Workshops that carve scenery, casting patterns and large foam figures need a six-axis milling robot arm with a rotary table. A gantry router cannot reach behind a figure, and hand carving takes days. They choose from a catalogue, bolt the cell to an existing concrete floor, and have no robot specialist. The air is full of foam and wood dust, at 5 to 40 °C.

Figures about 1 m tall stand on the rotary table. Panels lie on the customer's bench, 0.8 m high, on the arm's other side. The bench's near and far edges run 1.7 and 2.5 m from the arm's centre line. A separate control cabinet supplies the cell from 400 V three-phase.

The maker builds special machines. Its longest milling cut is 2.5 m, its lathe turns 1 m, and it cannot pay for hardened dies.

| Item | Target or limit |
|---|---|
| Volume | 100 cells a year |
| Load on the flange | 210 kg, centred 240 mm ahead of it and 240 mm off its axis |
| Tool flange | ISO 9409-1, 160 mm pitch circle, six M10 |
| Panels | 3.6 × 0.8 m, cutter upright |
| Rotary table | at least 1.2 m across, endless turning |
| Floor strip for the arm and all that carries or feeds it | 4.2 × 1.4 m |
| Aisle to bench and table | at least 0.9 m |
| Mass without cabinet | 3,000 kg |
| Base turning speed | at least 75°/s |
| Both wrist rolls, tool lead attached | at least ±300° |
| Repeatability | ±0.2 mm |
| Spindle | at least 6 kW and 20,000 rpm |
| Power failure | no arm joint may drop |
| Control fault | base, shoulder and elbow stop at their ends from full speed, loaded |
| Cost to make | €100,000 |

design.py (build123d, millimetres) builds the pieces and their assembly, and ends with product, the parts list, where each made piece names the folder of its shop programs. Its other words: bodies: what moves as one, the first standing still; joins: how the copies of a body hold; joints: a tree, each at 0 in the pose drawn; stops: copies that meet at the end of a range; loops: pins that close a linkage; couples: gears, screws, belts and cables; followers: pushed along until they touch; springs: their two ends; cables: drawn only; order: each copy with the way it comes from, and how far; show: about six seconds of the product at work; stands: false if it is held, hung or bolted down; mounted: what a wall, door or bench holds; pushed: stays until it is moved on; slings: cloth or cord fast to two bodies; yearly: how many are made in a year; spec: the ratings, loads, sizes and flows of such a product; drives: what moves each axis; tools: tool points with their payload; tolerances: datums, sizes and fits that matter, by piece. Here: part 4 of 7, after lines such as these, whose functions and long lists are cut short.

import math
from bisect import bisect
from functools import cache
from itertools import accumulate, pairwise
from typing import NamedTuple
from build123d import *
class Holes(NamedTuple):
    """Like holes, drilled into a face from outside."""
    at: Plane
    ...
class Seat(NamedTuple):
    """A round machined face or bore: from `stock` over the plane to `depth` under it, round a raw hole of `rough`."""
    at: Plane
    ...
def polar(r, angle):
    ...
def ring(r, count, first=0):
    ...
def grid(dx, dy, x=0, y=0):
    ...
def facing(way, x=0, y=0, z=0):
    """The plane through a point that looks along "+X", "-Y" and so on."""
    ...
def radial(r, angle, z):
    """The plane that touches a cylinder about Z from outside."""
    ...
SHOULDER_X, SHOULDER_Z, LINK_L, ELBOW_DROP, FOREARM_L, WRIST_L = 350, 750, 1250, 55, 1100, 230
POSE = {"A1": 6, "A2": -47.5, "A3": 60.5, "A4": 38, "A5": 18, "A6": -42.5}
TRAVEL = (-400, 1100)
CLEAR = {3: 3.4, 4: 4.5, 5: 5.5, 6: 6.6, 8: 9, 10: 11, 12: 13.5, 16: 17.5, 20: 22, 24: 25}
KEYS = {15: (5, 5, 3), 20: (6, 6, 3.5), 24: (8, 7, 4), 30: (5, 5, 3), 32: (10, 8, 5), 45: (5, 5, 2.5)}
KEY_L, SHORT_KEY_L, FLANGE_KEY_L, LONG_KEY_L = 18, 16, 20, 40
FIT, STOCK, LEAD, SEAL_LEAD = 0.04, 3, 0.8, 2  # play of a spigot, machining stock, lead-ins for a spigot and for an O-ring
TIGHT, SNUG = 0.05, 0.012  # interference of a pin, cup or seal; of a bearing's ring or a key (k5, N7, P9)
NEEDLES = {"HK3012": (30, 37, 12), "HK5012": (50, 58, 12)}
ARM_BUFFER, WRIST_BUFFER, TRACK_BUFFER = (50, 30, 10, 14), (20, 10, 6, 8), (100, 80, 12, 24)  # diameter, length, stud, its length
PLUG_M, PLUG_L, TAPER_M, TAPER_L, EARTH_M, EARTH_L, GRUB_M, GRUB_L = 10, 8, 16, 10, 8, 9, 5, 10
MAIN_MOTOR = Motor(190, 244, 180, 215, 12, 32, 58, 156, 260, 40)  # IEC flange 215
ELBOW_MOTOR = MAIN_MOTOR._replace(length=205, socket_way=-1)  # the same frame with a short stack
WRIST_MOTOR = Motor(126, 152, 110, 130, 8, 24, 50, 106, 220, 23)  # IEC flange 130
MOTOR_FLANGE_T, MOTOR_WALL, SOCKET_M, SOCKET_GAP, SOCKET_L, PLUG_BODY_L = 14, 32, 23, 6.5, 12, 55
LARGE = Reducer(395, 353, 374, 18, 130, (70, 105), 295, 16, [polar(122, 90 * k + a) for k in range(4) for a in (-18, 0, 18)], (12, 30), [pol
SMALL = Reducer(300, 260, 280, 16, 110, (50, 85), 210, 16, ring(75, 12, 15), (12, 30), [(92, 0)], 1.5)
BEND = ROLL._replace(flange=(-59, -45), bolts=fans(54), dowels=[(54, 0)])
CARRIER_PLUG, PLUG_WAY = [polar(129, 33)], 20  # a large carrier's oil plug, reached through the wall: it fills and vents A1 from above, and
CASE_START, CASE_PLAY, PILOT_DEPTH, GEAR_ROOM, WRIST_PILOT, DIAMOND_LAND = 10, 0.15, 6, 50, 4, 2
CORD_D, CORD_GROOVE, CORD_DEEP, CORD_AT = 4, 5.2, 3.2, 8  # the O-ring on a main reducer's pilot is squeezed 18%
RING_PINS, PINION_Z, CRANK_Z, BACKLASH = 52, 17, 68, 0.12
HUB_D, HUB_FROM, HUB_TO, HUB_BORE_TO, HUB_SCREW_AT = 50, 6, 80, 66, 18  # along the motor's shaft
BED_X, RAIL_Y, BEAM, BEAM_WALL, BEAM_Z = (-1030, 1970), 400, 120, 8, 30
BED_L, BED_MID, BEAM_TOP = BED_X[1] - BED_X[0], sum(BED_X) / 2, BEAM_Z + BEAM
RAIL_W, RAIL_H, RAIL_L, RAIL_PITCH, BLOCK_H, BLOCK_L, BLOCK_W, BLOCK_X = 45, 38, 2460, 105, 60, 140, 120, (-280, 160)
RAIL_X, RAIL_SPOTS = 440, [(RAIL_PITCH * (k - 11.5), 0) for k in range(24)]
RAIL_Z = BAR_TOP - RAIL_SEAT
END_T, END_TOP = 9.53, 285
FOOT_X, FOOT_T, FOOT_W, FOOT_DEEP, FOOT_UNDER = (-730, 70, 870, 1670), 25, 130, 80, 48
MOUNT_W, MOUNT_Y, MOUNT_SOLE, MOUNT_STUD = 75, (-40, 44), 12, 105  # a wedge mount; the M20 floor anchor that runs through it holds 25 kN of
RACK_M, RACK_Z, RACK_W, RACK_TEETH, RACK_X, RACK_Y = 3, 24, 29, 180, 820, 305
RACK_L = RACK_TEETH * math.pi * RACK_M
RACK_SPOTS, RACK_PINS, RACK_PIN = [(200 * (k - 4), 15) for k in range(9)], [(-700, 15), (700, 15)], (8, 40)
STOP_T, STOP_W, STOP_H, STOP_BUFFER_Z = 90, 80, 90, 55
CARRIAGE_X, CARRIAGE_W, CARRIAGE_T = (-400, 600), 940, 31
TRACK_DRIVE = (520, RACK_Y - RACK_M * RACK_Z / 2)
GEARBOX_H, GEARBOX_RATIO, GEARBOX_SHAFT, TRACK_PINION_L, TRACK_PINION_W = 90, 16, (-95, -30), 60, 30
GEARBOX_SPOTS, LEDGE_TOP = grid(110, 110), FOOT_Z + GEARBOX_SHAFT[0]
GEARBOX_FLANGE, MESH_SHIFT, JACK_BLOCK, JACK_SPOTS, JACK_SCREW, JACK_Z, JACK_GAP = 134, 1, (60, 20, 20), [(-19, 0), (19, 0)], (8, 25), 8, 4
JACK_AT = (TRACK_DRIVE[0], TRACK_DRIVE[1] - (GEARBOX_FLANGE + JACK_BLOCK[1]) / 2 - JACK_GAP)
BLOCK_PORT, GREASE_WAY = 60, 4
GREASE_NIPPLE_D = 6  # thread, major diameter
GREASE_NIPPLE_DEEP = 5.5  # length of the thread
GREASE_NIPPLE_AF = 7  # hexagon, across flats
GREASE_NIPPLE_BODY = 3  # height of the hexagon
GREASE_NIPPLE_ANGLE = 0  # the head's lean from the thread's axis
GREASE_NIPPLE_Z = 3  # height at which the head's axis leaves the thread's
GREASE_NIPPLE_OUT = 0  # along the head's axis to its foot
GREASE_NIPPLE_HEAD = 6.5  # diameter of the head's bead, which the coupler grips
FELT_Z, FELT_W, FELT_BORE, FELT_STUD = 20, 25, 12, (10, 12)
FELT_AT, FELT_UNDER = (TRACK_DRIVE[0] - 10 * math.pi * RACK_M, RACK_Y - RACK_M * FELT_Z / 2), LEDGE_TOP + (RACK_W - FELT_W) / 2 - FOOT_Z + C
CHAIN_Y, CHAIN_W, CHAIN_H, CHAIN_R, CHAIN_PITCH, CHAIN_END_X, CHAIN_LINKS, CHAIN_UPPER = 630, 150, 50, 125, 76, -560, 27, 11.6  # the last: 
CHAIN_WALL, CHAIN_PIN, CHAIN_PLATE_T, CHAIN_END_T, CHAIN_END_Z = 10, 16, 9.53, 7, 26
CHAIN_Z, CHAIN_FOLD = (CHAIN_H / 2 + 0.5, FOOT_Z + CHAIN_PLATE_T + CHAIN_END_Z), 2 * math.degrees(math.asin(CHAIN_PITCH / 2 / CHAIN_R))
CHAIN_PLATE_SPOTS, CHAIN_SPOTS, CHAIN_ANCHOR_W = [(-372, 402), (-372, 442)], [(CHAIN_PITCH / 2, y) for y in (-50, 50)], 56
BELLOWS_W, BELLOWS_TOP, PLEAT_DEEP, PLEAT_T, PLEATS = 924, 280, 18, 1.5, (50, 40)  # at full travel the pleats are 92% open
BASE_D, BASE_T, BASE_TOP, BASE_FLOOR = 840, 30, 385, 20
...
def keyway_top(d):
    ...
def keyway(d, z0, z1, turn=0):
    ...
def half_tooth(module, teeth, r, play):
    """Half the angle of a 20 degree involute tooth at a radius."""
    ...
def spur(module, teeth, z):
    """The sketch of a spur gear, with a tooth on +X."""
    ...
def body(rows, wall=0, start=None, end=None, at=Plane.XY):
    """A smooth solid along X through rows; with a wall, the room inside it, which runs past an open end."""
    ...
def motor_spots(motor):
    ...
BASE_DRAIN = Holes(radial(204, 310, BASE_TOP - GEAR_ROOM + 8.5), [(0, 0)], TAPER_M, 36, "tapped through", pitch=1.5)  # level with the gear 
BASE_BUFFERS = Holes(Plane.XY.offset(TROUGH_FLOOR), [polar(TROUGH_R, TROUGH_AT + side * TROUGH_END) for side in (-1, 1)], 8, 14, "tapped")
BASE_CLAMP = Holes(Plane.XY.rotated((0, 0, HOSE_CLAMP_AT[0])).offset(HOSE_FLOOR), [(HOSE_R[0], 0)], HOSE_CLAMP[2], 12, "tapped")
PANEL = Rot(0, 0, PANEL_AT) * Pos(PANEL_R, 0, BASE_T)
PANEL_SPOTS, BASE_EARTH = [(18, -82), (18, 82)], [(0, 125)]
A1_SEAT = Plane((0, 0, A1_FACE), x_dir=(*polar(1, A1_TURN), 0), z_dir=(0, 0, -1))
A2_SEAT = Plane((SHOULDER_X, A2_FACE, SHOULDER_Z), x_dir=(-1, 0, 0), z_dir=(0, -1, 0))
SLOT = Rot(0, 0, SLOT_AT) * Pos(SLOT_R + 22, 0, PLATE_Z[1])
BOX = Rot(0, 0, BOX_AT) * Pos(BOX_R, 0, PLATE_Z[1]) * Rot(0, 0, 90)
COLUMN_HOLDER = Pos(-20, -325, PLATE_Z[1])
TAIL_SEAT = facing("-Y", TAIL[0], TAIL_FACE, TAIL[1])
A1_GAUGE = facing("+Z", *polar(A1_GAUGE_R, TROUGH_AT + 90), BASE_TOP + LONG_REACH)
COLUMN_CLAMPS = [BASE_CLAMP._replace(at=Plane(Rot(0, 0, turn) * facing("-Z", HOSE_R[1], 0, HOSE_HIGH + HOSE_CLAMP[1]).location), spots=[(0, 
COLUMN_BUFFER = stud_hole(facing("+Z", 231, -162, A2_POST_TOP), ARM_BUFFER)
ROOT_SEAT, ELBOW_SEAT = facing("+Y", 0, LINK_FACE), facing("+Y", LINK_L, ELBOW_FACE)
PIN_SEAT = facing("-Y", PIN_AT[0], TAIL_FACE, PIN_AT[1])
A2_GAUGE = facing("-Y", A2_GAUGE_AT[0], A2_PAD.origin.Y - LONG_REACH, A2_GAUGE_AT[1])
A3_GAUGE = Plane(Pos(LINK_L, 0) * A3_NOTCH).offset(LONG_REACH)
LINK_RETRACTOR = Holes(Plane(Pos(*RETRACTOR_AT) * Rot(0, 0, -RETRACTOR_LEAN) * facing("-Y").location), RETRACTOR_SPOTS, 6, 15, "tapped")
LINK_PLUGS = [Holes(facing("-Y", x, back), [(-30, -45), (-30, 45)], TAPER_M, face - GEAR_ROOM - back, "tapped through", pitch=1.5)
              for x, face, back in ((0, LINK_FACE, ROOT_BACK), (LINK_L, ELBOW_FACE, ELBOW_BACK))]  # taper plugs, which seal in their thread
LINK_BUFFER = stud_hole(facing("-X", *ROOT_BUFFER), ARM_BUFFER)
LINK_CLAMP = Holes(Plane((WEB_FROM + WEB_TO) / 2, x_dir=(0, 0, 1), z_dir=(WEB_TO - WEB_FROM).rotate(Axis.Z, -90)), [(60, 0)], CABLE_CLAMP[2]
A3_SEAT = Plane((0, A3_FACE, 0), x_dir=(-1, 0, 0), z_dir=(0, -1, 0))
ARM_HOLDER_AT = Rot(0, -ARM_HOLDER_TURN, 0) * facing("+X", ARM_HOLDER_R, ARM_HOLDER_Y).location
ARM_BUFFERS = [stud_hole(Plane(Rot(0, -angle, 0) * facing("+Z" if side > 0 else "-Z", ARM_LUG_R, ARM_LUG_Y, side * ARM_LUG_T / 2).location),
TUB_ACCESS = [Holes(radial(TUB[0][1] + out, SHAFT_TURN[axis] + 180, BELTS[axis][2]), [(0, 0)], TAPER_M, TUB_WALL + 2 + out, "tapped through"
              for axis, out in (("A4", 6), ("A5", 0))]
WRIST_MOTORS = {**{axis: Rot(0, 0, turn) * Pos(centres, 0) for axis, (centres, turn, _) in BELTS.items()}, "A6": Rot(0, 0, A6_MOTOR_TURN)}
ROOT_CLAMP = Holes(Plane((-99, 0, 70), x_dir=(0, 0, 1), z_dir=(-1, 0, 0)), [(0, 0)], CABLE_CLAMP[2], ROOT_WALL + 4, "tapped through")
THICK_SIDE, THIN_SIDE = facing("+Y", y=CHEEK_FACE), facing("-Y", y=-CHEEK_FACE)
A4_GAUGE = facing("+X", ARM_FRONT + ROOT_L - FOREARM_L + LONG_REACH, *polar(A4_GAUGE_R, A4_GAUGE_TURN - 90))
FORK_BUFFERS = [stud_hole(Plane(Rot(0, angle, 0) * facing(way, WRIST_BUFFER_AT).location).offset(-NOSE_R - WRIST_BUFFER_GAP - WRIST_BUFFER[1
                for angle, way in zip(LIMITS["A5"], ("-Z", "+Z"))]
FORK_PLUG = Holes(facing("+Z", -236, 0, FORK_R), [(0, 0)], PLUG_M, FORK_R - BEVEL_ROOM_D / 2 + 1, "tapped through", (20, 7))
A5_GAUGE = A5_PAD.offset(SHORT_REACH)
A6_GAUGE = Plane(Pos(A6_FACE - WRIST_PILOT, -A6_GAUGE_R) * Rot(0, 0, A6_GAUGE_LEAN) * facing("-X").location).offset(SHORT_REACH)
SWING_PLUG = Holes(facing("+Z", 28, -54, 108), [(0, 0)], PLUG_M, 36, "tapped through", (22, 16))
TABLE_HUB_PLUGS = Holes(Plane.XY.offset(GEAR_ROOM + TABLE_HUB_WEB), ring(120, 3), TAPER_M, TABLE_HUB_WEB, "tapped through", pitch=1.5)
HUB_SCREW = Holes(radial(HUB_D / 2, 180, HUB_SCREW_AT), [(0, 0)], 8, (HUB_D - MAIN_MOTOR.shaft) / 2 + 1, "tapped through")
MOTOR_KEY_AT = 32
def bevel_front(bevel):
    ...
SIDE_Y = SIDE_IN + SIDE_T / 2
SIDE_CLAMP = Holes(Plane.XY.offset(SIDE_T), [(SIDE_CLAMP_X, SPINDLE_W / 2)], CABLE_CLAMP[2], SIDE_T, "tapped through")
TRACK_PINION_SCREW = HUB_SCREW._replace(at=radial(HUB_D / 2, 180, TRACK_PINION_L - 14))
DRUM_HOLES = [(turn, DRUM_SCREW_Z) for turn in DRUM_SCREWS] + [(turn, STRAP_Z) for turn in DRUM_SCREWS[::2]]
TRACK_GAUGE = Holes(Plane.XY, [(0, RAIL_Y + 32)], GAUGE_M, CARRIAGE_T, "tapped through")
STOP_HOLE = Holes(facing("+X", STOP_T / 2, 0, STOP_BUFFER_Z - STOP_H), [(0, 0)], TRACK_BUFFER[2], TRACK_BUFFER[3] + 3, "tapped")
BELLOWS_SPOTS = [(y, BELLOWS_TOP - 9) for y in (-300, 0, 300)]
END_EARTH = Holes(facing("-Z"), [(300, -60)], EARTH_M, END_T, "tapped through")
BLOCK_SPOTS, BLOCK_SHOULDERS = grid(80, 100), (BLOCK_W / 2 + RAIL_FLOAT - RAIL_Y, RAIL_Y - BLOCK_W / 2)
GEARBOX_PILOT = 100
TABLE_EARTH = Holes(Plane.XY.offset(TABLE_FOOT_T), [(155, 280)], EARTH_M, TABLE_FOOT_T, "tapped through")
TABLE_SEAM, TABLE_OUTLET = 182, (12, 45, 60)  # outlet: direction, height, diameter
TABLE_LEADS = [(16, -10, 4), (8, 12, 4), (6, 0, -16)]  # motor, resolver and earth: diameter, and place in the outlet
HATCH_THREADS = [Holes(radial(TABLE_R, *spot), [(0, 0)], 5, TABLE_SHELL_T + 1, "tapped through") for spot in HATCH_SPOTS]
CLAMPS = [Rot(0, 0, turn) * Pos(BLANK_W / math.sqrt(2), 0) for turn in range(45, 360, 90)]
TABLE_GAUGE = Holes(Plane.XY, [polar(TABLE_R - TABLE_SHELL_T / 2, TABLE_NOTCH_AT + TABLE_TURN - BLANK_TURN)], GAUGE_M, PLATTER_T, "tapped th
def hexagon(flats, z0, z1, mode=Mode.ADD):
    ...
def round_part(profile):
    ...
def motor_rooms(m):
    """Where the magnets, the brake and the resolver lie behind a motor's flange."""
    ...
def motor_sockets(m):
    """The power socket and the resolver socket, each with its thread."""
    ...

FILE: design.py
def make_motor_resolver(m):
    return round_part(sleeve(m.shaft + 5, 0.55 * m.body, *motor_rooms(m)[2]))


def make_plug(thread):
    return round_part([(thread / 2, 0), *stepped(0, [(thread + 5, 20), (thread + 2, 44), (thread - 3, PLUG_BODY_L)]), (0, PLUG_BODY_L), (0, SOCKET_L + 1), (thread / 2, SOCKET_L + 1)])


SOCKET_COLLAR, SOCKET_BACK = 6, 20


def make_panel_socket():
    return round_part(solid(stepped(-SOCKET_BACK, [(PANEL_M, 0), (PANEL_M + 12, SOCKET_COLLAR), (PANEL_M, SOCKET_COLLAR + SOCKET_L)])))


def make_lid_socket():
    """From the lid's underside, where it goes in with its pigtail and plug already on."""
    with BuildPart() as socket:
        turned(solid(stepped(-LID_SOCKET_BACK, [(14, -4), (LID_SOCKET_M, LID_SOCKET_H)])))
        hexagon(19, -4, 0)
        disc(12, LID_SOCKET_H - 9, LID_SOCKET_H, mode=CUT)
    return socket.part


def make_lid_plug():
    return round_part(solid(stepped(-7, [(12, 0), (16, 12), (15, 32), (12, LID_PLUG_L)])))


def make_grommet():
    """As it lies in the table's shell."""
    turn, z, d = TABLE_OUTLET
    at, middle = radial(TABLE_R, turn, z), TABLE_R - TABLE_SHELL_T / 2
    with BuildPart() as grommet:
        disc(d + 8, -10, 5, at)
        turned(grid(TABLE_SHELL_T, 2 * d, middle, z), mode=CUT)
        disc(d - 0.2, -10, 5, at)
        turned(grid(TABLE_SHELL_T + 5, 2 * d, middle, z), mode=Mode.INTERSECT)
        for lead, *spot in TABLE_LEADS:
            disc(lead, -10, 5, at, [spot], CUT)
    return grommet.part


MAIN_BEARING_W, MAIN_BEARING_H, DISC_T, CRANK_D, PILLAR_D, SEAL_W, SEAL_LIP, INPUT_SEAL_D, PINION_BEARING_AT = 22, 18, 20, 28, 30, 8, 1.4, 72, 13


def main_bearings(size):
    return size.length - 92, size.length - 24


def cycloid_discs(size):
    return size.length - 68, size.length - 46


def crank_radius(size):
    return size.module * (PINION_Z + CRANK_Z) / 2


def make_reducer_case(size):
    near, far = main_bearings(size)
    seat, pins = size.carrier / 2 + 12, size.carrier / 2 + 4
    with BuildPart() as case:
        turned([(seat, CASE_START), *stepped(CASE_START, [(size.body - CASE_PLAY, size.flange[0]), (size.od, size.flange[1]), (size.body - CASE_PLAY, size.length)], LEAD),
                (seat - 7, size.length), (seat - 7, far + MAIN_BEARING_W), (seat, far + MAIN_BEARING_W), (seat, far),
                (pins, far), (pins, near + MAIN_BEARING_W), (seat, near + MAIN_BEARING_W)])
        turned(grid(2 * CORD_DEEP, CORD_GROOVE, size.body / 2, size.flange[1] + CORD_AT), mode=CUT)
        disc(CLEAR[12], *size.flange, spots=ring(size.pcd / 2, size.screws), mode=CUT)
    return case.part


def make_reducer_carrier(size):
    near, far = main_bearings(size)
    seat = size.carrier + 24 - 2 * MAIN_BEARING_H - 0.1
    with BuildPart() as carrier:
        turned(solid(stepped(0, [(size.carrier - FIT, near - 0.05), (seat, near + MAIN_BEARING_W)])))
        turned(solid(stepped(far, [(seat, far + MAIN_BEARING_W + 0.05), (size.carrier, size.length)])))
        disc(PILLAR_D, near, size.length, spots=ring(size.carrier / 2 - 34, 3, 60))
        disc(HUB_D + 4, 0, size.length, mode=CUT)
        disc(INPUT_SEAL_D, 0, SEAL_W + 1, mode=CUT)
        disc(CRANK_D + 0.1, size.length - 78, size.length, spots=ring(crank_radius(size), 3), mode=CUT)
        disc(size.bolt, 0, 30, spots=size.bolts, mode=CUT)
        disc(size.dowel[0], 0, size.dowel[1] / 2 + 1, spots=size.dowels, mode=CUT)
        if size is LARGE:  # the oil plug's thread, its way to the discs, and a vent behind the main seal
            disc(PLUG_M, 0, PLUG_L + 3, spots=CARRIER_PLUG, mode=CUT)
            disc(8, 0, near + MAIN_BEARING_W, spots=CARRIER_PLUG, mode=CUT)
            disc(6, 0, 30, Plane((*CARRIER_PLUG[0], CASE_START + SEAL_W + 5), z_dir=(*CARRIER_PLUG[0], 0)), mode=CUT)
        else:  # the seat of the long pinion's bearing
            _, d, width = NEEDLES["HK5012"]
            machine(Seat(facing("-Z", z=SEAL_W + 1), d, PINION_BEARING_AT + width - SEAL_W - 1, lead=LEAD))
    return carrier.part


def make_main_bearing(size):
    return round_part(sleeve(size.carrier + 24 - 2 * MAIN_BEARING_H, size.carrier + 24, 0, MAIN_BEARING_W))


def make_cycloid_disc(size):
    """Its lobes and the ring's pins are not drawn"""
    with BuildPart() as plate:
        disc(size.carrier + 3, 0, DISC_T, spots=[(1.5, 0)])
        disc(HUB_D + 4, 0, DISC_T, mode=CUT)
        disc(CRANK_D + 9, 0, DISC_T, spots=ring(crank_radius(size), 3), mode=CUT)
        disc(PILLAR_D, 0, DISC_T, spots=ring(size.carrier / 2 - 34, 3, 60), mode=CUT)
    return plate.part


def make_crank(size):
    """From the carrier's far face."""
    with BuildPart() as crank:
        turned(solid(stepped(-77, [(CRANK_D, -69.9), (CRANK_D + 8, -24.1), (CRANK_D, 4)])))
        extrude(spur(size.module, CRANK_Z, 1), 16, dir=(0, 0, 1))
    return crank.part


ROLLER_ROW, WRIST_INPUT_D, WRIST_CASE = (-42, -32), 60, (-59, -14)


def make_wrist_case(size):
    with BuildPart() as case:
        turned(sleeve(size.carrier + 0.1, size.body - FIT, *WRIST_CASE))
        turned(sleeve(size.carrier + 0.1, size.od, *size.flange))
        disc(size.carrier + 12.1, ROLLER_ROW[0] - 0.05, ROLLER_ROW[1] + 0.05, mode=CUT)
        disc(CLEAR[8], *size.flange, spots=ring(size.pcd / 2, size.screws), mode=CUT)
    return case.part


BEND_SINK = 12


def make_wrist_carrier(size):
    with BuildPart() as carrier:
        turned(sleeve(WRIST_INPUT_D + 0.1, size.carrier - FIT, -size.length, 0))
        turned(sleeve(size.carrier - 10, size.carrier + 12, *ROLLER_ROW))
        disc(WRIST_INPUT_D + 8.1, ROLLER_ROW[0] - 0.05, ROLLER_ROW[1] + 0.05, mode=CUT)
        if size is BEND:
            machine(Holes(facing("-Z", z=-size.length), size.bolts, CLEAR[size.bolt], size.length, sink=(17.5, BEND_SINK)))
        else:
            disc(size.bolt, -22, 0, spots=size.bolts, mode=CUT)
        disc(size.dowel[0], -size.dowel[1] / 2, 0, spots=size.dowels, mode=CUT)
    return carrier.part


def make_wrist_input(size, bore=0):
    """The eccentric shaft: hollow and keyed, or with a stub for a pulley."""
    with BuildPart() as shaft:
        turned(solid(stepped(-size.length, [(WRIST_INPUT_D, ROLLER_ROW[0]), (WRIST_INPUT_D + 8, ROLLER_ROW[1]), (WRIST_INPUT_D, -4)])))
        if bore:
            machine(Seat(facing("-Z", z=-size.length), bore, size.length, lead=LEAD))
            keyway(bore, -size.length, 0)
        else:
            turned(solid(stepped(A5_FACE - SHAFT_END, [(15 + SNUG, A5_FACE - PULLEY_Y + PULLEY_W / 2), (25, 1 - size.length)])))
            extrude(key_seat(15, A5_FACE - PULLEY_Y, KEY_L), KEYS[15][1])
    return shaft.part


def gear_screw(bevel):
    """Where a bevel gear's set screw meets the key."""
    return radial(keyway_top(15) - 0.3, 0, bevel.back - GEAR_SCREW_IN)


def make_bevel_gear(bevel, bore, long=0):
    """A mitre gear with its apex at the origin and a tooth on +X. One with a long hub has a recess for a circlip, the others a set screw."""
    module, teeth, _, hub, back = bevel
    r, slant, front = module * teeth / 2, math.sqrt(0.5), bevel_front(bevel)
    flank = [((r + h * slant) / (r - h * slant), half_tooth(module, teeth / slant, r / slant + h, 2 * BACKLASH) / slant) for h in (-1.25 * module, -0.4 * module, 0.3 * module, module)]
    tooth = [(out, -half) for out, half in flank] + flank[::-1]
    with BuildPart() as gear:
        loft([Face(Wire.make_polygon([(*polar(out * z, 360 * k / teeth + half), z) for k in range(teeth) for out, half in tooth])) for z in (front, r + module)], ruled=True)
        turned(solid([(2 * r - front + 1, front - 1), (r - module - 1, r + module + 1)]), mode=Mode.INTERSECT)
        turned(solid(stepped(r, [(hub, long - BEVEL_NOSE_L), (bore + 8, long)] if long else [(hub, back)])))
        machine(Seat(Plane.XY.offset(long or back), bore, long or back, lead=0.5))
        keyway(bore, 0, long or back)
        if long:
            disc(GEAR_RECESS[0], 0, GEAR_RECESS[1], mode=CUT)
        else:
            disc(GRUB_M, 0, hub, gear_screw(bevel), mode=CUT)
    return gear.part


BELT_LAND, BELT_BACK, BELT_TOOTH = 0.6, 1.2, [(-1.6, 0), (-0.8, 1.9), (0.8, 1.9), (1.6, 0)]


# Bore, direction of the keyway, side of the one flange, and how far the pulley's middle lies from its motor's face
PULLEYS = {**{f"{axis} motor pulley": (WRIST_MOTOR.shaft, 0, -1, z - MOTOR_FACE) for axis, (_, _, z) in BELTS.items()},
           **{f"{axis} shaft pulley": (SHAFTS[axis].journal, SHAFT_TURN[axis] - turn, 1, 0) for axis, (_, turn, _) in BELTS.items()}, "Cheek pulley": (15, 0, -1, 0)}
COUPLING_SCREW = radial(WRIST_MOTOR.shaft / 2, 180, MOTOR_KEY_AT)


def pulley_screw(name):
    """Where a pulley's set screw meets the shaft, opposite the key."""
    bore, key_turn, _, out = PULLEYS[name]
    return radial(bore / 2, key_turn + 180, MOTOR_KEY_AT - out if out else 0)


def make_pulley(name):
    bore, key_turn, side, out = PULLEYS[name]
    with BuildPart() as pulley:
        rim = [polar(PULLEY_R - BELT_LAND - 1.1 * deep, 360 / PULLEY_Z * (k + 0.5 + 1.15 * along / BELT_PITCH)) for k in range(PULLEY_Z) for along, deep in BELT_TOOTH]
        extrude(Face(Wire.make_polygon(rim)), PULLEY_W / 2, both=True)
        turned([(PULLEY_R - 2, -side * PULLEY_W / 2), (PULLEY_R, -side * PULLEY_W / 2), (PULLEY_R, side * (2 - PULLEY_W / 2))], mode=CUT)  # leads the belt on
        disc(2 * PULLEY_R + 6, *sorted((side * PULLEY_W / 2, side * (PULLEY_W / 2 - 1.5))))
        if out:
            disc(50, 4 - out, 0)
        disc(bore, -80, 80, mode=CUT)
        keyway(bore, -80, 80, key_turn)
        disc(GRUB_M, -1, PULLEY_R, pulley_screw(name), mode=CUT)
    return pulley.part


def make_belt(centres, roller=False):
    wheels = [((0, 0), PULLEY_R), ((centres, 0), PULLEY_R)] + [(ROLLER_AT, -ROLLER_D / 2 - BELT_BACK)] * roller
    runs = tangents(wheels)
    laps = [(a, b, out, centre, r, r * math.radians((on - out) % math.copysign(360, r))) for (a, b, out), (centre, r), (*_, on) in zip(runs, wheels[1:] + wheels, runs[1:] + runs)]

    def inside(s, deep):
        """A point so far along the pitch line, and so deep inside it."""
        for a, b, out, centre, r, arc in laps:
            s -= (b - a).length
            if s < 0:
                return b + (b - a).normalized() * s - Vector(polar(deep, out))
            if s < arc:
                return Vector(centre) + Vector(polar(r - deep, out + math.degrees(s / r)))
            s -= arc

    count = round(sum((b - a).length + arc for a, b, *_, arc in laps) / BELT_PITCH)
    teeth = [inside((k + 0.5) * BELT_PITCH + along, BELT_LAND + deep) for k in range(count) for along, deep in BELT_TOOTH]
    with BuildPart() as belt:
        extrude(Face(band(wheels, grow=BELT_BACK).wire(), [Wire.make_polygon(teeth)]).moved(Pos(0, 0, -BELT_W / 2)), BELT_W, dir=(0, 0, 1))
    return belt.part


ROLLER_ENDS = (PULLEY_Y - CHEEK_FACE - BELT_W / 2, PULLEY_Y - CHEEK_FACE + BELT_W / 2)


def make_roller_hub():
    """Turns about its screw by the flats at its foot."""
    low, high = ROLLER_ENDS[0] - 0.1, ROLLER_ENDS[1] + 0.1
    with BuildPart() as hub:
        turned(solid(stepped(low - 2, [(ROLLER_BORE + 4, low), (ROLLER_BORE - 0.1, high), (ROLLER_BORE + 4, ROLLER_TOP)])))
        hexagon(ROLLER_BORE + 4, 0, low - 2)
        machine(Holes(Plane.XY.offset(ROLLER_TOP), [(-ROLLER_THROW, 0)], CLEAR[6], ROLLER_TOP, sink=(11, ROLLER_SINK)))
    return hub.part


def make_roller():
    return round_part(sleeve(ROLLER_BORE, ROLLER_D, *ROLLER_ENDS))


def make_coupling():
    """Fast on the motor; the inner shaft slides in it on its key."""
    with BuildPart() as coupling:
        turned(sleeve(SHAFTS["A6"].journal, COUPLING_D, 4, 4 + COUPLING_L))
        keyway(SHAFTS["A6"].journal, 4, 4 + COUPLING_L)
        disc(WRIST_MOTOR.shaft, 4, WRIST_MOTOR.shaft_l + 1, mode=CUT)
        keyway(WRIST_MOTOR.shaft, 4, WRIST_MOTOR.shaft_l + 1)
        machine(Seat(Plane.XY.offset(4 + COUPLING_L), SHAFTS["A6"].journal, 2, lead=LEAD))
        disc(GRUB_M, -1, COUPLING_D, COUPLING_SCREW, mode=CUT)
    return coupling.part

def eye(toward):
    disc(EYE_D, -EYE_W / 2, EYE_W / 2, facing("+Y"))
    block(*sorted((0, toward)), -EYE_W / 2, EYE_W / 2, -24, 24)
    machine(*(Seat(facing(side).offset(EYE_W / 2), PIN_D, EYE_W, lead=PIN_CHAMFER) for side in ("+Y", "-Y")))


def make_balancer_cylinder():
    with BuildPart() as cylinder:
        eye(62)
        turned(solid(stepped(58, [(CYLINDER_D, BOTTLE_X + HEAD_L), (62, CYLINDER_L)], 3)), Plane.YZ)
        slab(oblong(54, 2 * BOTTLE_OUT + 50, 12), MANIFOLD, BOTTLE_X, BOTTLE_X + HEAD_L - 5)
        disc(BORE_D, 66, BOTTLE_X + 40, Plane.YZ, mode=CUT)
        disc(ROD_D + 0.1, BOTTLE_X, CYLINDER_L, Plane.YZ, mode=CUT)
        disc(BOTTLE_M, BOTTLE_X, BOTTLE_X + 38, MANIFOLD, [(0, -BOTTLE_OUT), (0, BOTTLE_OUT)], CUT)
        disc(8, -BOTTLE_OUT, BOTTLE_OUT, Plane((BOTTLE_X + 35, 0, 0), z_dir=MANIFOLD.y_dir), mode=CUT)
    return cylinder.part


def make_balancer_rod():
    with BuildPart() as rod:
        eye(-62)
        turned(solid(stepped(-ROD_L, [(BORE_D - 0.1, 28 - ROD_L), (ROD_D, -58)])), Plane.YZ)
    return rod.part


def make_accumulator():
    r = BOTTLE_D / 2
    return round_part([(5, -16), (BOTTLE_M / 2, -16), (BOTTLE_M / 2, 0), (18, 0), (18, 16), (r, 22, 34), (r, BOTTLE_L - 16, 38), (12, BOTTLE_L - 12), (12, BOTTLE_L), (0, BOTTLE_L),
                       (0, BOTTLE_L - 20), (r - 6, BOTTLE_L - 22, 32), (r - 6, 28, 28), (5, 22)])


def make_splitter():
    with BuildPart() as splitter:
        slab(oblong(SPLITTER_L, SPLITTER_W, 10), Plane.XY, 0, SPLITTER_H)
        fillet(splitter.edges().group_by(Axis.Z)[-1], 5)
        slab(oblong(26, 124, 8), Plane.XY, 0, 8)
        disc(CLEAR[6], 0, 8, spots=SPLITTER_SPOTS, mode=CUT)
    return splitter.part


def make_conduit_holder():
    with BuildPart() as holder:
        slab(oblong(28, 90, 8), Plane.XY, 0, 8)
        slab([(-28, 4), (28, 4), (28, HOLDER_EYE + 12, 27), (-28, HOLDER_EYE + 12, 27)], Plane.YZ, -12, 12)
        disc(CONDUIT_D, -12, 12, Plane.YZ, [(0, HOLDER_H)], CUT)
        disc(CABLE_CLAMP[0] + 3, -12, 12, Plane.YZ, [(0, HOLDER_EYE)], CUT)
        disc(CLEAR[6], 0, 8, spots=HOLDER_SPOTS, mode=CUT)
    return holder.part


def make_retractor_frame():
    """Two guide rods between a foot and a head. The head clamps the cable on both sides of its return bend, and guides the run that moves."""
    (foot, _), half, head, r = RETRACTOR_SLIDE, RETRACTOR_W / 2, RETRACTOR_HEAD, CABLE_CLAMP[0]
    (first, _), (last, _), *_ = RETRACTOR_SPOTS
    with BuildPart() as frame:
        block(first - 12, foot, -half, half, 0, RETRACTOR_LUG_T)
        block(foot - RETRACTOR_END_T, foot, -half, half, 0, SHEAVE_Z - SHEAVE_W / 2)
        block(head, last + 12, -half, half, 0, RETRACTOR_LUG_T)
        slab(oblong(2 * (SHEAVE_R + r), SHEAVE_Z + r, r - 1, 0, (SHEAVE_Z + r) / 2), Plane.YZ, head, head + RETRACTOR_END_T)
        disc(RETRACTOR_ROD, foot, head, Plane.YZ, RETRACTOR_RODS)
        disc(10, RETRACTOR_SLIDE[1] + RETRACTOR_STROKE, head, Plane.YZ, [(0, RETRACTOR_RODS[0][1])])  # the slide's stop
        disc(CABLE_CLAMP[0], head, head + RETRACTOR_END_T, Plane.YZ, [RETRACTOR_INLET, (-SHEAVE_R, SHEAVE_Z)], CUT)
        turned(solid([(r / 2 + 4, 0), (r / 2 + 1, RETRACTOR_END_T / 2, 25), (r / 2 + 4, RETRACTOR_END_T)]), facing("+X", head, SHEAVE_R, SHEAVE_Z), CUT)
        # round holes in the head's lug, slots in the foot's
        disc(CLEAR[6], 0, RETRACTOR_LUG_T, spots=[(x, y) for x, y in RETRACTOR_SPOTS if x == last], mode=CUT)
        with BuildSketch(), Locations([(x, y) for x, y in RETRACTOR_SPOTS if x == first]):
            SlotCenterToCenter(RETRACTOR_SLOT, CLEAR[6])
        extrude(amount=RETRACTOR_LUG_T, mode=CUT)
    return frame.part


def make_retractor_slide():
    """With the sheave's axle, and a guard that keeps the cable in its groove."""
    (back, front), half, under, over = RETRACTOR_SLIDE, RETRACTOR_W / 2, SHEAVE_Z - SHEAVE_W / 2 - 0.3, SHEAVE_Z + SHEAVE_W / 2 + 0.3
    with BuildPart() as slide:
        block(back, front, -half, half, 4, under - 2)
        block(back, -SHEAVE_R - SHEAVE_RIM - 2, -half, half, 4, over)
        turned(solid(stepped(4, [(SHEAVE_AXLE + 8, under), (SHEAVE_AXLE - 0.1, over), (SHEAVE_AXLE + 8, over + 3)])))
        disc(RETRACTOR_ROD + 0.2, back, front, Plane.YZ, RETRACTOR_RODS, CUT)
    return slide.part


def make_retractor_sheave():
    rim, half, groove = SHEAVE_R + SHEAVE_RIM, SHEAVE_W / 2, CABLE_CLAMP[0] / 2 + 0.5
    with BuildPart() as sheave:
        turned([(SHEAVE_AXLE / 2, -half), (rim, -half), (rim, -groove), (SHEAVE_R - groove, -groove, groove - 0.5), (SHEAVE_R - groove, groove, groove - 0.5), (rim, groove), (rim, half),
                (SHEAVE_AXLE / 2, half)])
    return sheave.part


def make_retractor_spring():
    d, wire, length = RETRACTOR_SPRING
    with BuildPart() as spring:
        disc(d, 0, length)
        disc(d - 2 * wire, 0, length, mode=CUT)
    return spring.part


RAIL_SINK = 17


def rail_section(play=0):
    side = [(RAIL_W / 2, 0), (RAIL_W / 2, 12), (RAIL_W / 2 - 5, 17), (RAIL_W / 2 - 5, 24), (RAIL_W / 2, 29), (RAIL_W / 2, RAIL_H + play)]
    return [(y + play, z) for y, z in side] + [(-y - play, z) for y, z in side[::-1]]


def make_rail():
    with BuildPart() as rail:
        slab(rail_section(), Plane.YZ, -RAIL_L / 2, RAIL_L / 2)
        machine(Holes(Plane.XY.offset(RAIL_H), RAIL_SPOTS, 14, RAIL_H, sink=(20, RAIL_SINK)))
    return rail.part


def make_guide_block():
    with BuildPart() as guide:
        block(-BLOCK_L / 2, BLOCK_L / 2, -43, 43, 9.5, BLOCK_H - 2)
        block(-50, 50, -BLOCK_W / 2, BLOCK_W / 2, BLOCK_H - 22, BLOCK_H)
        disc(12, RAIL_H + 1, BLOCK_H, spots=[(BLOCK_PORT, 0)])
        disc(GREASE_WAY, RAIL_H, BLOCK_H, spots=[(BLOCK_PORT, 0)], mode=CUT)
        slab(rail_section(0.05), Plane.YZ, -BLOCK_L / 2, BLOCK_L / 2, CUT)
        disc(12, BLOCK_H - 22, BLOCK_H, spots=BLOCK_SPOTS, mode=CUT)
    return guide.part


def make_rack():
    """Its pitch line lies along X, and its teeth point to -Y, with a gap at the pinion."""
    pitch, lean = math.pi * RACK_M, math.tan(math.radians(20))
    first = (TRACK_DRIVE[0] - RACK_X + RACK_L / 2) % pitch - RACK_L / 2
    gap = [(side * (pitch / 4 - y * lean), y) for side, y in ((-1, -RACK_M), (-1, 1.25 * RACK_M), (1, 1.25 * RACK_M), (1, -RACK_M))]
    teeth = [(first + k * pitch + x, y) for k in range(-1, RACK_TEETH + 1) for x, y in gap]
    with BuildPart() as rack:
        extrude(Face(Wire.make_polygon([*teeth, (teeth[-1][0], RACK_W - RACK_M), (teeth[0][0], RACK_W - RACK_M)])), RACK_W, dir=(0, 0, 1))
        Box(RACK_L, 100, 100, mode=Mode.INTERSECT)
        machine(Holes(Plane.XY.offset(RACK_W), RACK_SPOTS, CLEAR[8], RACK_W, sink=(15, 9)))
        disc(RACK_PIN[0], 0, RACK_W, spots=RACK_PINS, mode=CUT)
    return rack.part


def make_gearbox_case():
    with BuildPart() as case:
        turned(solid(stepped(-20, [(GEARBOX_PILOT - FIT, 0), (112, GEARBOX_H - 10)])))
        slab(oblong(GEARBOX_FLANGE, GEARBOX_FLANGE, 12), Plane.XY, 0, 12)
        slab(oblong(WRIST_MOTOR.flange, WRIST_MOTOR.flange, 30), Plane.XY.rotated((0, 0, 45)), GEARBOX_H - 20, GEARBOX_H)
        with BuildSketch(), Locations(*GEARBOX_SPOTS):
            SlotCenterToCenter(2 * MESH_SHIFT, CLEAR[8], rotation=90)
        extrude(amount=12, mode=CUT)
        disc(8, GEARBOX_H - 20, GEARBOX_H, spots=ring(WRIST_MOTOR.pcd / 2, 4), mode=CUT)
        turned(solid([(20.05, -20), (20.05, 4.9), (45, 4.9), (45, 25.1), (20.05, 25.1), (20.05, 49.9), (26, 49.9), (26, 60.1), (20.05, 60.1), (20.05, GEARBOX_H - 5),
                      (WRIST_MOTOR.spigot / 2, GEARBOX_H - 5), (WRIST_MOTOR.spigot / 2, GEARBOX_H)]), mode=CUT)
    return case.part


def make_gearbox_output():
    with BuildPart() as shaft:
        turned(solid(stepped(GEARBOX_SHAFT[0], [(MAIN_MOTOR.shaft, GEARBOX_SHAFT[0] + TRACK_PINION_L), (40, 5), (88, 25)])))
        disc(16.1, 9, 25, mode=CUT)
        extrude(key_seat(MAIN_MOTOR.shaft, GEARBOX_SHAFT[0] + TRACK_PINION_L / 2, LONG_KEY_L), KEYS[MAIN_MOTOR.shaft][1])
    return shaft.part


def make_gearbox_input():
    """From the motor's face."""
    with BuildPart() as hub:
        turned(solid(stepped(6, [(40, 30), (50, 40), (40, GEARBOX_H - 26), (16, GEARBOX_H - 10)])))
        disc(WRIST_MOTOR.shaft + SNUG, 0, WRIST_MOTOR.shaft_l + 2, mode=CUT)
        keyway(WRIST_MOTOR.shaft, 0, WRIST_MOTOR.shaft_l + 2)
    return hub.part


def make_felt_axle():
    """From the carriage's underside."""
    stud, length = FELT_STUD
    with BuildPart() as axle:
        turned(solid(stepped(FELT_UNDER - 2, [(24, FELT_UNDER - 0.1), (FELT_BORE - 0.1, FELT_UNDER + FELT_W + 0.1), (17, 0), (stud, length)])))
        hexagon(19, -8, 0)
        disc(GREASE_WAY, FELT_UNDER + FELT_W / 2 - 3, length, mode=CUT)
        disc(3, -FELT_BORE, FELT_BORE, facing("+X", z=FELT_UNDER + FELT_W / 2), mode=CUT)
    return axle.part


def make_felt_pinion():
    with BuildPart() as pinion:
        extrude(spur(RACK_M, FELT_Z, FELT_UNDER), FELT_W, dir=(0, 0, 1))
        disc(FELT_BORE, FELT_UNDER, 0, mode=CUT)
    return pinion.part


def make_grease_nipple_nipple():
    lean = math.radians(GREASE_NIPPLE_ANGLE)
    along = (math.sin(lean), 0, math.cos(lean))
    with BuildPart() as nipple:
        Cylinder(GREASE_NIPPLE_D / 2, GREASE_NIPPLE_DEEP, align=(Align.CENTER, Align.CENTER, Align.MAX))
        chamfer(nipple.edges().group_by(Axis.Z)[0], 0.6)
        with BuildSketch():
            RegularPolygon(GREASE_NIPPLE_AF / 2, 6, major_radius=False, rotation=30)  # a flat faces +x
        extrude(amount=GREASE_NIPPLE_BODY)
        with BuildSketch(Plane(origin=(0, 0, GREASE_NIPPLE_Z), x_dir=(along[2], 0, -along[0]), z_dir=(0, -1, 0))):  # half the head
            f = GREASE_NIPPLE_OUT
            Polygon((0, 0), (3, 0), (3, f), (2.45, f + 1.4), (2.45, f + 2.8), (GREASE_NIPPLE_HEAD / 2, f + 3.8), (GREASE_NIPPLE_HEAD / 2, f + 4.9), (1.6, f + 7.5), (0, f + 7.5), align=None)
        revolve(axis=Axis((0, 0, GREASE_NIPPLE_Z), along))
        with Locations(Plane(origin=(0, 0, GREASE_NIPPLE_Z), x_dir=(along[2], 0, -along[0]), z_dir=along).offset(GREASE_NIPPLE_OUT + 7.5)):
            Cylinder(1, 1, mode=Mode.SUBTRACT)
            with Locations((0, 0, -0.9)):
                Sphere(0.9)  # the ball that closes it
        with Locations((0, 0, -GREASE_NIPPLE_DEEP)):
            Cylinder(1.25, GREASE_NIPPLE_DEEP + GREASE_NIPPLE_Z, align=(Align.CENTER, Align.CENTER, Align.MIN), mode=Mode.SUBTRACT)
    return nipple.part


def make_angle_case():
    """From the deck's underside."""
    m = MAIN_MOTOR
    with BuildPart() as case:
        slab(oblong(ANGLE_BOX, ANGLE_BOX, 14), Plane.XY, -ANGLE_DROP - ANGLE_BOX / 2, 0)
        disc(ANGLE_BOX - 30, 0, ANGLE_OUT, ANGLE_INPUT)
        for at in (facing("-Z"), ANGLE_INPUT):
            slab(oblong(m.flange, m.flange, 30), at, 0, ANGLE_FLANGE_T if at is ANGLE_INPUT else MOTOR_FLANGE_T)
        disc(m.spigot - FIT, 0, 3.5)
        disc(CLEAR[m.screw], -MOTOR_FLANGE_T, 0, spots=motor_spots(m), mode=CUT)
        disc(m.screw, 0, ANGLE_FLANGE_T, ANGLE_INPUT, motor_spots(m), CUT)
        machine(Seat(-ANGLE_INPUT, m.spigot, 5, lead=LEAD))
        for at, steps in ((Plane.XY, ANGLE_OUTPUT_STEPS), (ANGLE_INPUT, ANGLE_INPUT_STEPS)):
            for (_, start), (d, end) in pairwise(steps):
                disc(d + 0.1, start - 0.1, end + 0.1, at, mode=CUT)
    return case.part


def make_angle_output():
    (_, start), *steps = ANGLE_OUTPUT_STEPS
    with BuildPart() as shaft:
        turned(solid(stepped(start, [*steps, (MAIN_MOTOR.shaft, MAIN_MOTOR.shaft_l)])))
        extrude(key_seat(MAIN_MOTOR.shaft, MOTOR_KEY_AT, LONG_KEY_L), KEYS[MAIN_MOTOR.shaft][1])
    return shaft.part


def make_angle_input():
    """From the motor's face."""
    (_, start), *steps = ANGLE_INPUT_STEPS
    with BuildPart() as hub:
        turned(solid(stepped(start, steps)))
        machine(Seat(facing("-Z", z=start), MAIN_MOTOR.shaft, MAIN_MOTOR.shaft_l, lead=LEAD))
        keyway(MAIN_MOTOR.shaft, 0, MAIN_MOTOR.shaft_l)
    return hub.part


def make_levelling_foot():
    """Sole, wedge and saddle, with the screw that draws the wedge in."""
    back, front = MOUNT_Y
    with BuildPart() as foot:
        slab([(back, 0), (front, 0), (front, 36, 4), (front - 12, 36), (front - 12, MOUNT_SOLE), (back, MOUNT_SOLE)], Plane.YZ, -MOUNT_W / 2, MOUNT_W / 2)
        slab([(back + 4, MOUNT_SOLE), (front - 20, MOUNT_SOLE), (front - 20, 36), (back + 4, 36)], Plane.YZ, 6 - MOUNT_W / 2, MOUNT_W / 2 - 6)
        slab([(back, 34), (front - 16, 26), (front - 16, FOOT_UNDER, 2), (back, FOOT_UNDER, 2)], Plane.YZ, -MOUNT_W / 2, MOUNT_W / 2)
        disc(12, -20, 0, facing("+Y", 0, front, 19))
        slab(ring(11, 6), facing("+Y", 0, front, 19), 0, 8)
        disc(20, FOOT_UNDER, MOUNT_STUD)
    return foot.part


BELLOWS_FRAME, BELLOWS_CUFF = 4, 12


def make_bellows(length, pleats):
    """A pleated hood along X, with a frame at each end."""
    def hood(x, inset, t):
        y, z, low = BELLOWS_W / 2 - inset, BELLOWS_TOP - inset, BEAM_TOP + 3
        return Face(Wire.make_polygon([(x, *p) for p in ((-y, low), (-y, z), (y, z), (y, low), (y - t, low), (y - t, z - t), (t - y, z - t), (t - y, low))]))

    step = (length - 2 * BELLOWS_CUFF) / (2 * pleats)
    folds = [(BELLOWS_FRAME, PLEAT_DEEP), *((BELLOWS_CUFF + k * step, PLEAT_DEEP * (1 - k % 2)) for k in range(2 * pleats + 1)), (length - BELLOWS_FRAME, PLEAT_DEEP)]
    with BuildPart() as bellows:
        loft([hood(*fold, PLEAT_T) for fold in folds], ruled=True)
        for x in (0, length - BELLOWS_FRAME):
            extrude(hood(x, 0, PLEAT_DEEP + PLEAT_T), BELLOWS_FRAME, dir=(1, 0, 0))
            disc(CLEAR[5], x, x + BELLOWS_FRAME, Plane.YZ, BELLOWS_SPOTS, CUT)
    return bellows.part


def make_chain_link(end=False):
    """Its eyes lie on Y and its pins a pitch along X; it folds toward -Z. An end link has a plate with two threads on that side."""
    half, layer = CHAIN_W / 2, CHAIN_WALL / 2
    with BuildPart() as link:
        with BuildSketch(Plane.XZ.offset(-half)):
            with Locations((CHAIN_PITCH / 2, 0)):
                SlotCenterToCenter(CHAIN_PITCH, CHAIN_H)
                SlotOverall(22, 12, mode=CUT)
        extrude(amount=CHAIN_WALL)
        # each end laps the next link by half the wall
        for x, y in ((0, half - CHAIN_WALL), (CHAIN_PITCH, half - layer - 0.1)):
            disc(CHAIN_H + 1, y, y + layer + 0.1, facing("+Y", x), mode=CUT)
            block(x - 16, x + 16, y, y + layer + 0.1, -CHAIN_H, CHAIN_H, mode=CUT)
        disc(CHAIN_PIN, half - CHAIN_WALL, half, facing("+Y", CHAIN_PITCH))
        disc(CHAIN_PIN + 0.2, 0, half, facing("+Y"), mode=CUT)
        mirror(about=Plane.XZ)
        with Locations(*[(CHAIN_PITCH / 2, 0, side * (CHAIN_H / 2 - 4)) for side in (-1, 1)]):
            Box(16, CHAIN_W - CHAIN_WALL, 4)
        if end:
            slab(grid(30, CHAIN_W - 2 * CHAIN_WALL - 1, CHAIN_PITCH / 2), Plane.XY, -CHAIN_END_Z, CHAIN_END_T - CHAIN_END_Z)
            disc(8, -CHAIN_END_Z, 0, spots=CHAIN_SPOTS, mode=CUT)
    return link.part


SPINDLE_SOCKET = facing("-Z", -SIDE_IN - SIDE_T - CABLE_CLAMP[1], 0, TERMINAL_X[0])
SPINDLE_FRONT = Plane((0, SPINDLE_W / 2, 0), x_dir=(0, 0, 1), z_dir=(0, 1, 0))
AIR_PORTS = [Plane(SPINDLE_FRONT.location * Pos(*spot, z) * Rot(0, 0, turn)) for spot, z, turn in zip(AIR_SPOTS, (-2, 0), (52, 180))]
SPINDLE_UNDER = Plane((0, -SPINDLE_W / 2, 0), x_dir=(0, 0, 1), z_dir=(0, -1, 0))
COLLET_M, COLLET = 40, (SPINDLE_NOSE + 8, SPINDLE_NOSE + 22, SPINDLE_NOSE + 32)  # ER32


def make_spindle_case():
    with BuildPart() as case:
        slab(oblong(SPINDLE_W, SPINDLE_W, 8), Plane.XY, *SPINDLE_BODY)
        slab(oblong(SPINDLE_W - 4, SPINDLE_W - 4, 30), Plane.XY, SPINDLE_REAR, SPINDLE_BODY[0])
        turned(solid([(SPINDLE_NOSE_D / 2 + 8, SPINDLE_BODY[1]), (SPINDLE_NOSE_D / 2 + 8, SPINDLE_BODY[1] + 10), (SPINDLE_NOSE_D / 2, SPINDLE_BODY[1] + 10),
                      (SPINDLE_NOSE_D / 2, SPINDLE_NOSE - 8), (28, SPINDLE_NOSE)]))
        slab(oblong(50, TERMINAL_W, 5, 10), SPINDLE_SOCKET, TERMINAL_X[0] - TERMINAL_X[1], 0)
        disc(SOCKET_M, 0, SOCKET_L, SPINDLE_SOCKET)
        for x in range(-36, 37, 12):  # cooling grooves and the fan's grille
            block(0.75 * x - 12, 0.75 * x - 8, SPINDLE_W / 2 - 3, SPINDLE_W, SPINDLE_BODY[0] + 20, SPINDLE_BODY[1] - 20, mode=CUT)
            block(x - 3, x + 3, -30, 30, SPINDLE_REAR, SPINDLE_REAR + 4, mode=CUT)
        disc(COLLET_M + 0.1, SPINDLE_BODY[0], SPINDLE_NOSE, mode=CUT)
        disc(58, -70.1, 110.1, mode=CUT)
        disc(8, -18, 0, SPINDLE_UNDER, SPINDLE_SPOTS, CUT)
        disc(AIR_CLIP[2], -10, 0, SPINDLE_FRONT, [AIR_CLIP_AT], CUT)
        for port in AIR_PORTS:  # the ways behind them are not drawn
            disc(AIR_M, -AIR_THREAD - 4, 0, port, mode=CUT)
    return case.part


def make_air_elbow():
    with BuildPart() as elbow:
        hexagon(17, 0, 6)
        turned(solid([(AIR_M / 2, -AIR_THREAD), (AIR_M / 2, 3), (8, 3), (8, AIR_H + 10, 3)]))
        turned(solid([(6.5, 0), (6.5, 12), (8, 12), (8, AIR_OUT, 1)]), facing("+X", z=AIR_H))
        disc(AIR_TUBE - 3, -AIR_THREAD, AIR_H, mode=CUT)
        disc(AIR_TUBE - 2, -4, AIR_OUT, facing("+X", z=AIR_H), mode=CUT)
    return elbow.part


def make_spindle_shaft():
    outside = stepped(SPINDLE_BODY[0] + 2, [(COLLET_M, -70), (56, 110), (COLLET_M, COLLET[1])])
    return round_part([(0, outside[0][1]), *outside, (16, COLLET[1]), (11.8, COLLET[1] - 30), (9, COLLET[1] - 30), (9, COLLET[1] - 45), (0, COLLET[1] - 45)])


def make_collet():
    """Slit from both ends, so that its nut closes it on the cutter."""
    _, face, front = COLLET
    with BuildPart() as collet:
        turned([(CUTTER_SHANK / 2 - 0.01, face - 28), (12.08, face - 28), (16, face), (16, face + 3), (12, front), (CUTTER_SHANK / 2 - 0.01, front)])
        for k in range(4):
            block(-20, 20, -0.4, 0.4, face - 34 + 12 * (k % 2), front - 6 + 12 * (k % 2), Rot(0, 0, 45 * k), CUT)
    return collet.part


def make_collet_nut():
    back, face, front = COLLET
    return round_part([(COLLET_M / 2, face + 3), (COLLET_M / 2, back), (25, back), (25, front - 5), (20, front), (12, front), (16, face + 3)])


def make_cutter():
    with BuildPart() as cutter:
        neck = CUTTER_TIP - CUTTER_FLUTE - 4
        turned(solid([(CUTTER_SHANK / 2, COLLET[1] - 35), (CUTTER_SHANK / 2, neck - 16), (CUTTER_D / 2, neck), (CUTTER_D / 2, CUTTER_TIP, CUTTER_D / 2 - 0.1)]))
        for turn in (0, 180):
            block(1.5, 8, 0, 8, CUTTER_TIP - CUTTER_FLUTE, CUTTER_TIP, Rot(0, 0, turn), CUT)
    return cutter.part


def make_foam_blank():
    shoulder, stump, r = STATUE_ARM
    with BuildPart() as figure:
        for rows in (STATUE_ROWS, HEAD_ROWS):
            add(body(rows, at=Plane((0, 0, 0), x_dir=(0, 0, 1), z_dir=(0, 1, 0))))
        for *centre, radius in STATUE_BALLS:
            with Locations(tuple(centre)):
                Sphere(radius)
        disc(2 * r, 0, math.dist(shoulder, stump), Plane(shoulder, z_dir=Vector(stump) - Vector(shoulder)))
        for x, y, top in STATUE_FOLDS:
            for side in (-1, 1):
                turned(solid([(11, BLANK_H - 4), (11, top, 10)]), Plane((x + 12, side * (y - 4), 0), z_dir=(-0.02, side * 0.018, 1)))
        for k, (x0, x1, low) in enumerate(STATUE_RIBS):
            across([(x0, 922 - 3 * k), (x1, 920 - 3 * k), (x1, low + 50), ((x0 + x1) / 2 + 4, low), (x0, low + 60)], 12 * k - 40, 40 - 12 * k)
    with BuildPart() as blank:
        Box(BLANK_W, BLANK_W, BLANK_H, align=UP)
        add(Rot(0, 0, -15 - BLANK_TURN) * figure.part)
        for at in CLAMPS:
            disc(0.7 * SPIKE_D, CLAMP_X[1] - SPIKE_L, 0, Plane(at * Plane.YZ.location), SPIKE_SPOTS, CUT)
    return blank.part


# ======== Where the copies go
FLIP = Rot(180, 0, 0)


def over(place, holes, lift=0):
    """The places of screws whose heads bear `lift` above the holes' face."""
    return [place * holes.at.location * Pos(x, y, lift) for x, y in holes.spots]


def around(place, spots, z, flip=False):
    return [place * Pos(x, y, z) * Rot(180 * flip, 0, 0) for x, y in spots]


def keyed(place, d, z):
    return place * Pos(d / 2 - KEYS[d][2], 0, z)


def chain_slopes(upper=CHAIN_UPPER):
    """Of the drag chain's links, from the carriage to the floor: the upper run droops until the bend stands on the floor."""
    low, high = 0, CHAIN_FOLD
    while high - low > 1e-6:
        droop = (low + high) / 2
        slopes = [min(droop * min(k / upper, 1) + CHAIN_FOLD * max(k - upper, 0), 180) for k in range(CHAIN_LINKS + 2)]
        low, high = (droop, high) if sum(polar(CHAIN_PITCH, a)[1] for a in slopes) < CHAIN_Z[1] - CHAIN_Z[0] else (low, droop)
    return slopes


def chain_folds(upper=CHAIN_UPPER):
    """At its pins, from the floor to the carriage."""
    return [a - b for a, b in pairwise(chain_slopes(upper)[::-1])]


# The four main drives in the order A1, A2, table, A3: the carrier's face, the case, the motor, the pinion and the cranks
CARRIERS = [COLUMN * A1_SEAT.location, COLUMN * A2_SEAT.location, DECK, ARM * A3_SEAT.location]
SIZES = [LARGE, LARGE, LARGE, SMALL]
CASES = [seat * FLIP * Pos(0, 0, -size.flange[1])
         for seat, size in zip((FOOT * Pos(0, 0, BASE_TOP), LINK * ROOT_SEAT.location, TABLE_HUB * FLIP, LINK * ELBOW_SEAT.location), SIZES)]
PINIONS = [at * Pos(0, 0, size.length - LARGE.length - MOTOR_WALL) for at, size in zip(CARRIERS, SIZES)]
EXTENSION = PINIONS[3] * Pos(0, 0, -EXTENSION_L)
MAIN_MOTORS = [*PINIONS[:2], PINIONS[2] * ANGLE_INPUT.location, EXTENSION * Rot(0, 0, A3_MOTOR_TURN)]
CRANKS = [at * Pos(*polar(crank_radius(size), a), size.length) * Rot(0, 0, a * (1 + PINION_Z / CRANK_Z) + 180 - 180 / CRANK_Z) for at, size in zip(CARRIERS, SIZES) for a in (0, 120, 240)]

# The track's drive, and the wrist's in the order A4, A5, A6
GEARBOX = FOOT * Pos(*TRACK_DRIVE)
TRACK_PINION = GEARBOX * Pos(0, 0, GEARBOX_SHAFT[0])
JACK, FELT = FOOT * Pos(*JACK_AT, JACK_BLOCK[2]), FOOT * Pos(*FELT_AT, -CARRIAGE_T)
SMALL_MOTORS = [*(REAR * at * Pos(0, 0, MOTOR_FACE - SPACER_L * (axis == "A6")) * Rot(0, 0, 180 * (axis == "A5")) for axis, at in WRIST_MOTORS.items()), GEARBOX * Pos(0, 0, GEARBOX_H) * Rot(0, 0, 225) * FLIP]
LONG = {axis: REAR * Rot(0, 0, turn) for axis, turn in SHAFT_TURN.items()}
SMALL_ROTORS = [*SMALL_MOTORS[:2], LONG["A6"] * Pos(0, 0, MOTOR_FACE - SPACER_L), SMALL_MOTORS[3]]
DRIVING_BEVEL = Pos(0, 0, APEX_AT) * FLIP
CROSS = [FORK * facing(way, x).location for way, x in (("+Y", APEX), ("-Y", APEX), ("-Y", 0))]
FLANGE_INPUT = SWING * Plane.YZ.location * Rot(0, 0, 180 - POSE["A5"] + 180 / SMALL_BEVEL.teeth)

ROLL_AT, TWIST_AT = Pos(0, 0, WRIST_AT + A4_FACE), FLANGE * Pos(0, 0, A6_FACE - WRIST_L)
BEND_AT = facing("-Y", y=A5_FACE).location
WRIST_CARRIERS = [REAR * ROLL_AT * Rot(0, 0, POSE["A4"]), SWING * BEND_AT, TWIST_AT]
BEVEL_LID = FORK * facing("+X", BEVEL_FRONT).location
CAPS = [FORK * side.location for side in (THICK_SIDE, THIN_SIDE)]

# The counterbalance lies between its two pins
PINS = [COLUMN * TAIL_SEAT.location, LINK * PIN_SEAT.location]
PULL = (COLUMN.inverse() * PINS[1]).position - TAIL_SEAT.origin
CYLINDER = COLUMN * Pos(TAIL[0], BALANCE_Y, TAIL[1]) * Rot(0, -math.degrees(math.atan2(PULL.Z, PULL.X)), 0)
ROD = CYLINDER * Pos(PULL.length, 0, 0)

RAILS = [Pos(RAIL_X, y, RAIL_Z) for y in (-RAIL_Y, RAIL_Y)]
RACK = Pos(RACK_X, RACK_Y, LEDGE_TOP)
CHAIN = [*accumulate(chain_folds()[::-1], lambda at, fold: at * Rot(0, -fold, 0) * Pos(-CHAIN_PITCH, 0), initial=Pos(CHAIN_END_X, CHAIN_Y, CHAIN_Z[1]))][::-1]
ENDS = [Pos(x, 0, 0) * Rot(0, 0, turn) * Plane.YZ.offset(-END_T).location for x, turn in zip(BED_X, (0, 180))]
FEET = [Pos(x, side * (RAIL_Y + BEAM / 2 + FOOT_DEEP / 2)) * Rot(0, 0, 90 - 90 * side) for side in (-1, 1) for x in FOOT_X]
STOPS = [Pos(end + side * (STOP_T + TRACK_BUFFER[1]), 0, BEAM_TOP + STOP_H) * Rot(0, 0, 90 + 90 * side) for end, side in zip(TRAVEL, (-1, 1))]
TRACK_BUFFERS = [over(at, STOP_HOLE)[0] for at in STOPS]
BUFFERS = [*over(COLUMN, COLUMN_BUFFER), *over(LINK, LINK_BUFFER), *(over(ARM, holes)[0] for holes in ARM_BUFFERS)]
CRUSH_SEATS = [at * Rot(0, 0, TROUGH_AT + side * (TROUGH_END - 90 - CRUSH_LEAN)) for at, side in zip(over(FOOT, BASE_BUFFERS), (-1, 1))]
WRIST_BUFFERS = [over(FORK, holes)[0] for holes in FORK_BUFFERS]
GAUGES = [COLUMN * A1_GAUGE.location, LINK * A2_GAUGE.location, LINK * A3_GAUGE.location, FORK * A4_GAUGE.location, *over(FOOT, TRACK_GAUGE)]
SHORT_GAUGES = [SWING * A5_GAUGE.location, SWING * A6_GAUGE.location, *over(PLATTER, TABLE_GAUGE)]
OIL_PLUGS = [*(around(at, CARRIER_PLUG, 0, True)[0] for at in CARRIERS[:3]), *over(FORK, FORK_PLUG, -FORK_PLUG.sink[1]), *over(SWING, SWING_PLUG, -SWING_PLUG.sink[1])]
HOSE_CLAMPS = over(FOOT, BASE_CLAMP) + [over(COLUMN, clamp)[0] for clamp in COLUMN_CLAMPS]
GUIDE, = over(ROOT, ROOT_CLAMP)
SIDE_PLATES, TIE = [CRADLE * facing("-Y", 0, y + SIDE_T / 2, CRADLE_T).location for y in (SIDE_Y, -SIDE_Y)], CRADLE * Pos(TIE_X, 0, CRADLE_T + SIDE_H)
AIR_ELBOWS, TUBE_CLIP = [SPINDLE * port.location for port in AIR_PORTS], SPINDLE * SPINDLE_FRONT.location * Pos(*AIR_CLIP_AT) * Rot(0, 0, -90)
CABLE_CLAMPS = [*over(LINK, LINK_CLAMP), over(SIDE_PLATES[1], SIDE_CLAMP)[0] * Rot(0, 0, -90)]
RETRACTOR = LINK * LINK_RETRACTOR.at.location
SHEAVE, RETRACTOR_SPRINGS = RETRACTOR * Pos(0, 0, SHEAVE_Z), around(RETRACTOR * Plane.YZ.location, RETRACTOR_RODS, RETRACTOR_SLIDE[1])
HAND_COVER = REAR * Pos(*HAND_HOLE_AT, MOTOR_FACE - COVER_T)
HATCH_SCREWS = [over(TABLE, holes, HATCH_T)[0] for holes in HATCH_THREADS]
SOCKETS = [at * socket.location for motors, m in ((MAIN_MOTORS[:3], MAIN_MOTOR), (MAIN_MOTORS[3:], ELBOW_MOTOR), (SMALL_MOTORS, WRIST_MOTOR))
           for at in motors for socket, _ in motor_sockets(m)] + [SPINDLE * SPINDLE_SOCKET.location]
POWER_SOCKETS = (0, 2, 4, 6)
TAPER_PLUGS = [*over(FOOT, BASE_DRAIN, -1), *(at for holes in LINK_PLUGS for at in over(LINK, holes)), *over(TABLE_HUB, TABLE_HUB_PLUGS), *(over(REAR, holes, -1.5)[0] for holes in TUB_ACCESS)]
EARTHS = around(FOOT * PANEL, BASE_EARTH, 0) + over(ENDS[0], END_EARTH) + over(Pos(*TABLE_AT), TABLE_EARTH)
DRUM_HALVES = [FOOT, FOOT * Rot(0, 0, 180)]
DRUM_SCREW_PLACES = [at * radial(DRUM_R + DRUM_T, *hole).location for at in DRUM_HALVES for hole in DRUM_HOLES]
MOTOR_PULLEYS = [at * Pos(0, 0, z - MOTOR_FACE) for at, (*_, z) in zip(SMALL_MOTORS, BELTS.values())]
SHAFT_PULLEYS = [REAR * Rot(0, 0, turn) * Pos(0, 0, z) for _, turn, z in BELTS.values()]
# A belt's two pulleys have their flanges on opposite sides, so that it slides on and off
CHEEK_PULLEYS = [at * Pos(0, 0, PULLEY_Y) * Rot(180 * (k < 2), 0, 0) for k, at in enumerate((*CROSS, FORK * facing("+Y").location))]
ROLLERS = [at * Pos(*ROLLER_AT, CHEEK_FACE) for at in CROSS[:2]]
GRUBS = [*(at * pulley_screw(name).offset(GRUB_L).location for at, name in zip(MOTOR_PULLEYS + SHAFT_PULLEYS + CHEEK_PULLEYS, [*PULLEYS] + 3 * ["Cheek pulley"])),
         SMALL_ROTORS[2] * COUPLING_SCREW.offset(GRUB_L).location]
SET_SCREWS = [over(at, HUB_SCREW, -1)[0] for at in (*PINIONS, EXTENSION)] + over(TRACK_PINION, TRACK_PINION_SCREW, -1)
INLETS = around(FOOT * PANEL * Plane.YZ.location, PANEL_SOCKETS, 0)
SPLITTERS, HOLDERS = [COLUMN * SLOT * Pos(0, 0, COVER_T), ARM * Pos(*ARM_SPLITTER)], [COLUMN * COLUMN_HOLDER, ARM * ARM_HOLDER_AT]
BOX_SOCKETS = around(COLUMN * BOX, LID_SOCKETS, BOX_H)
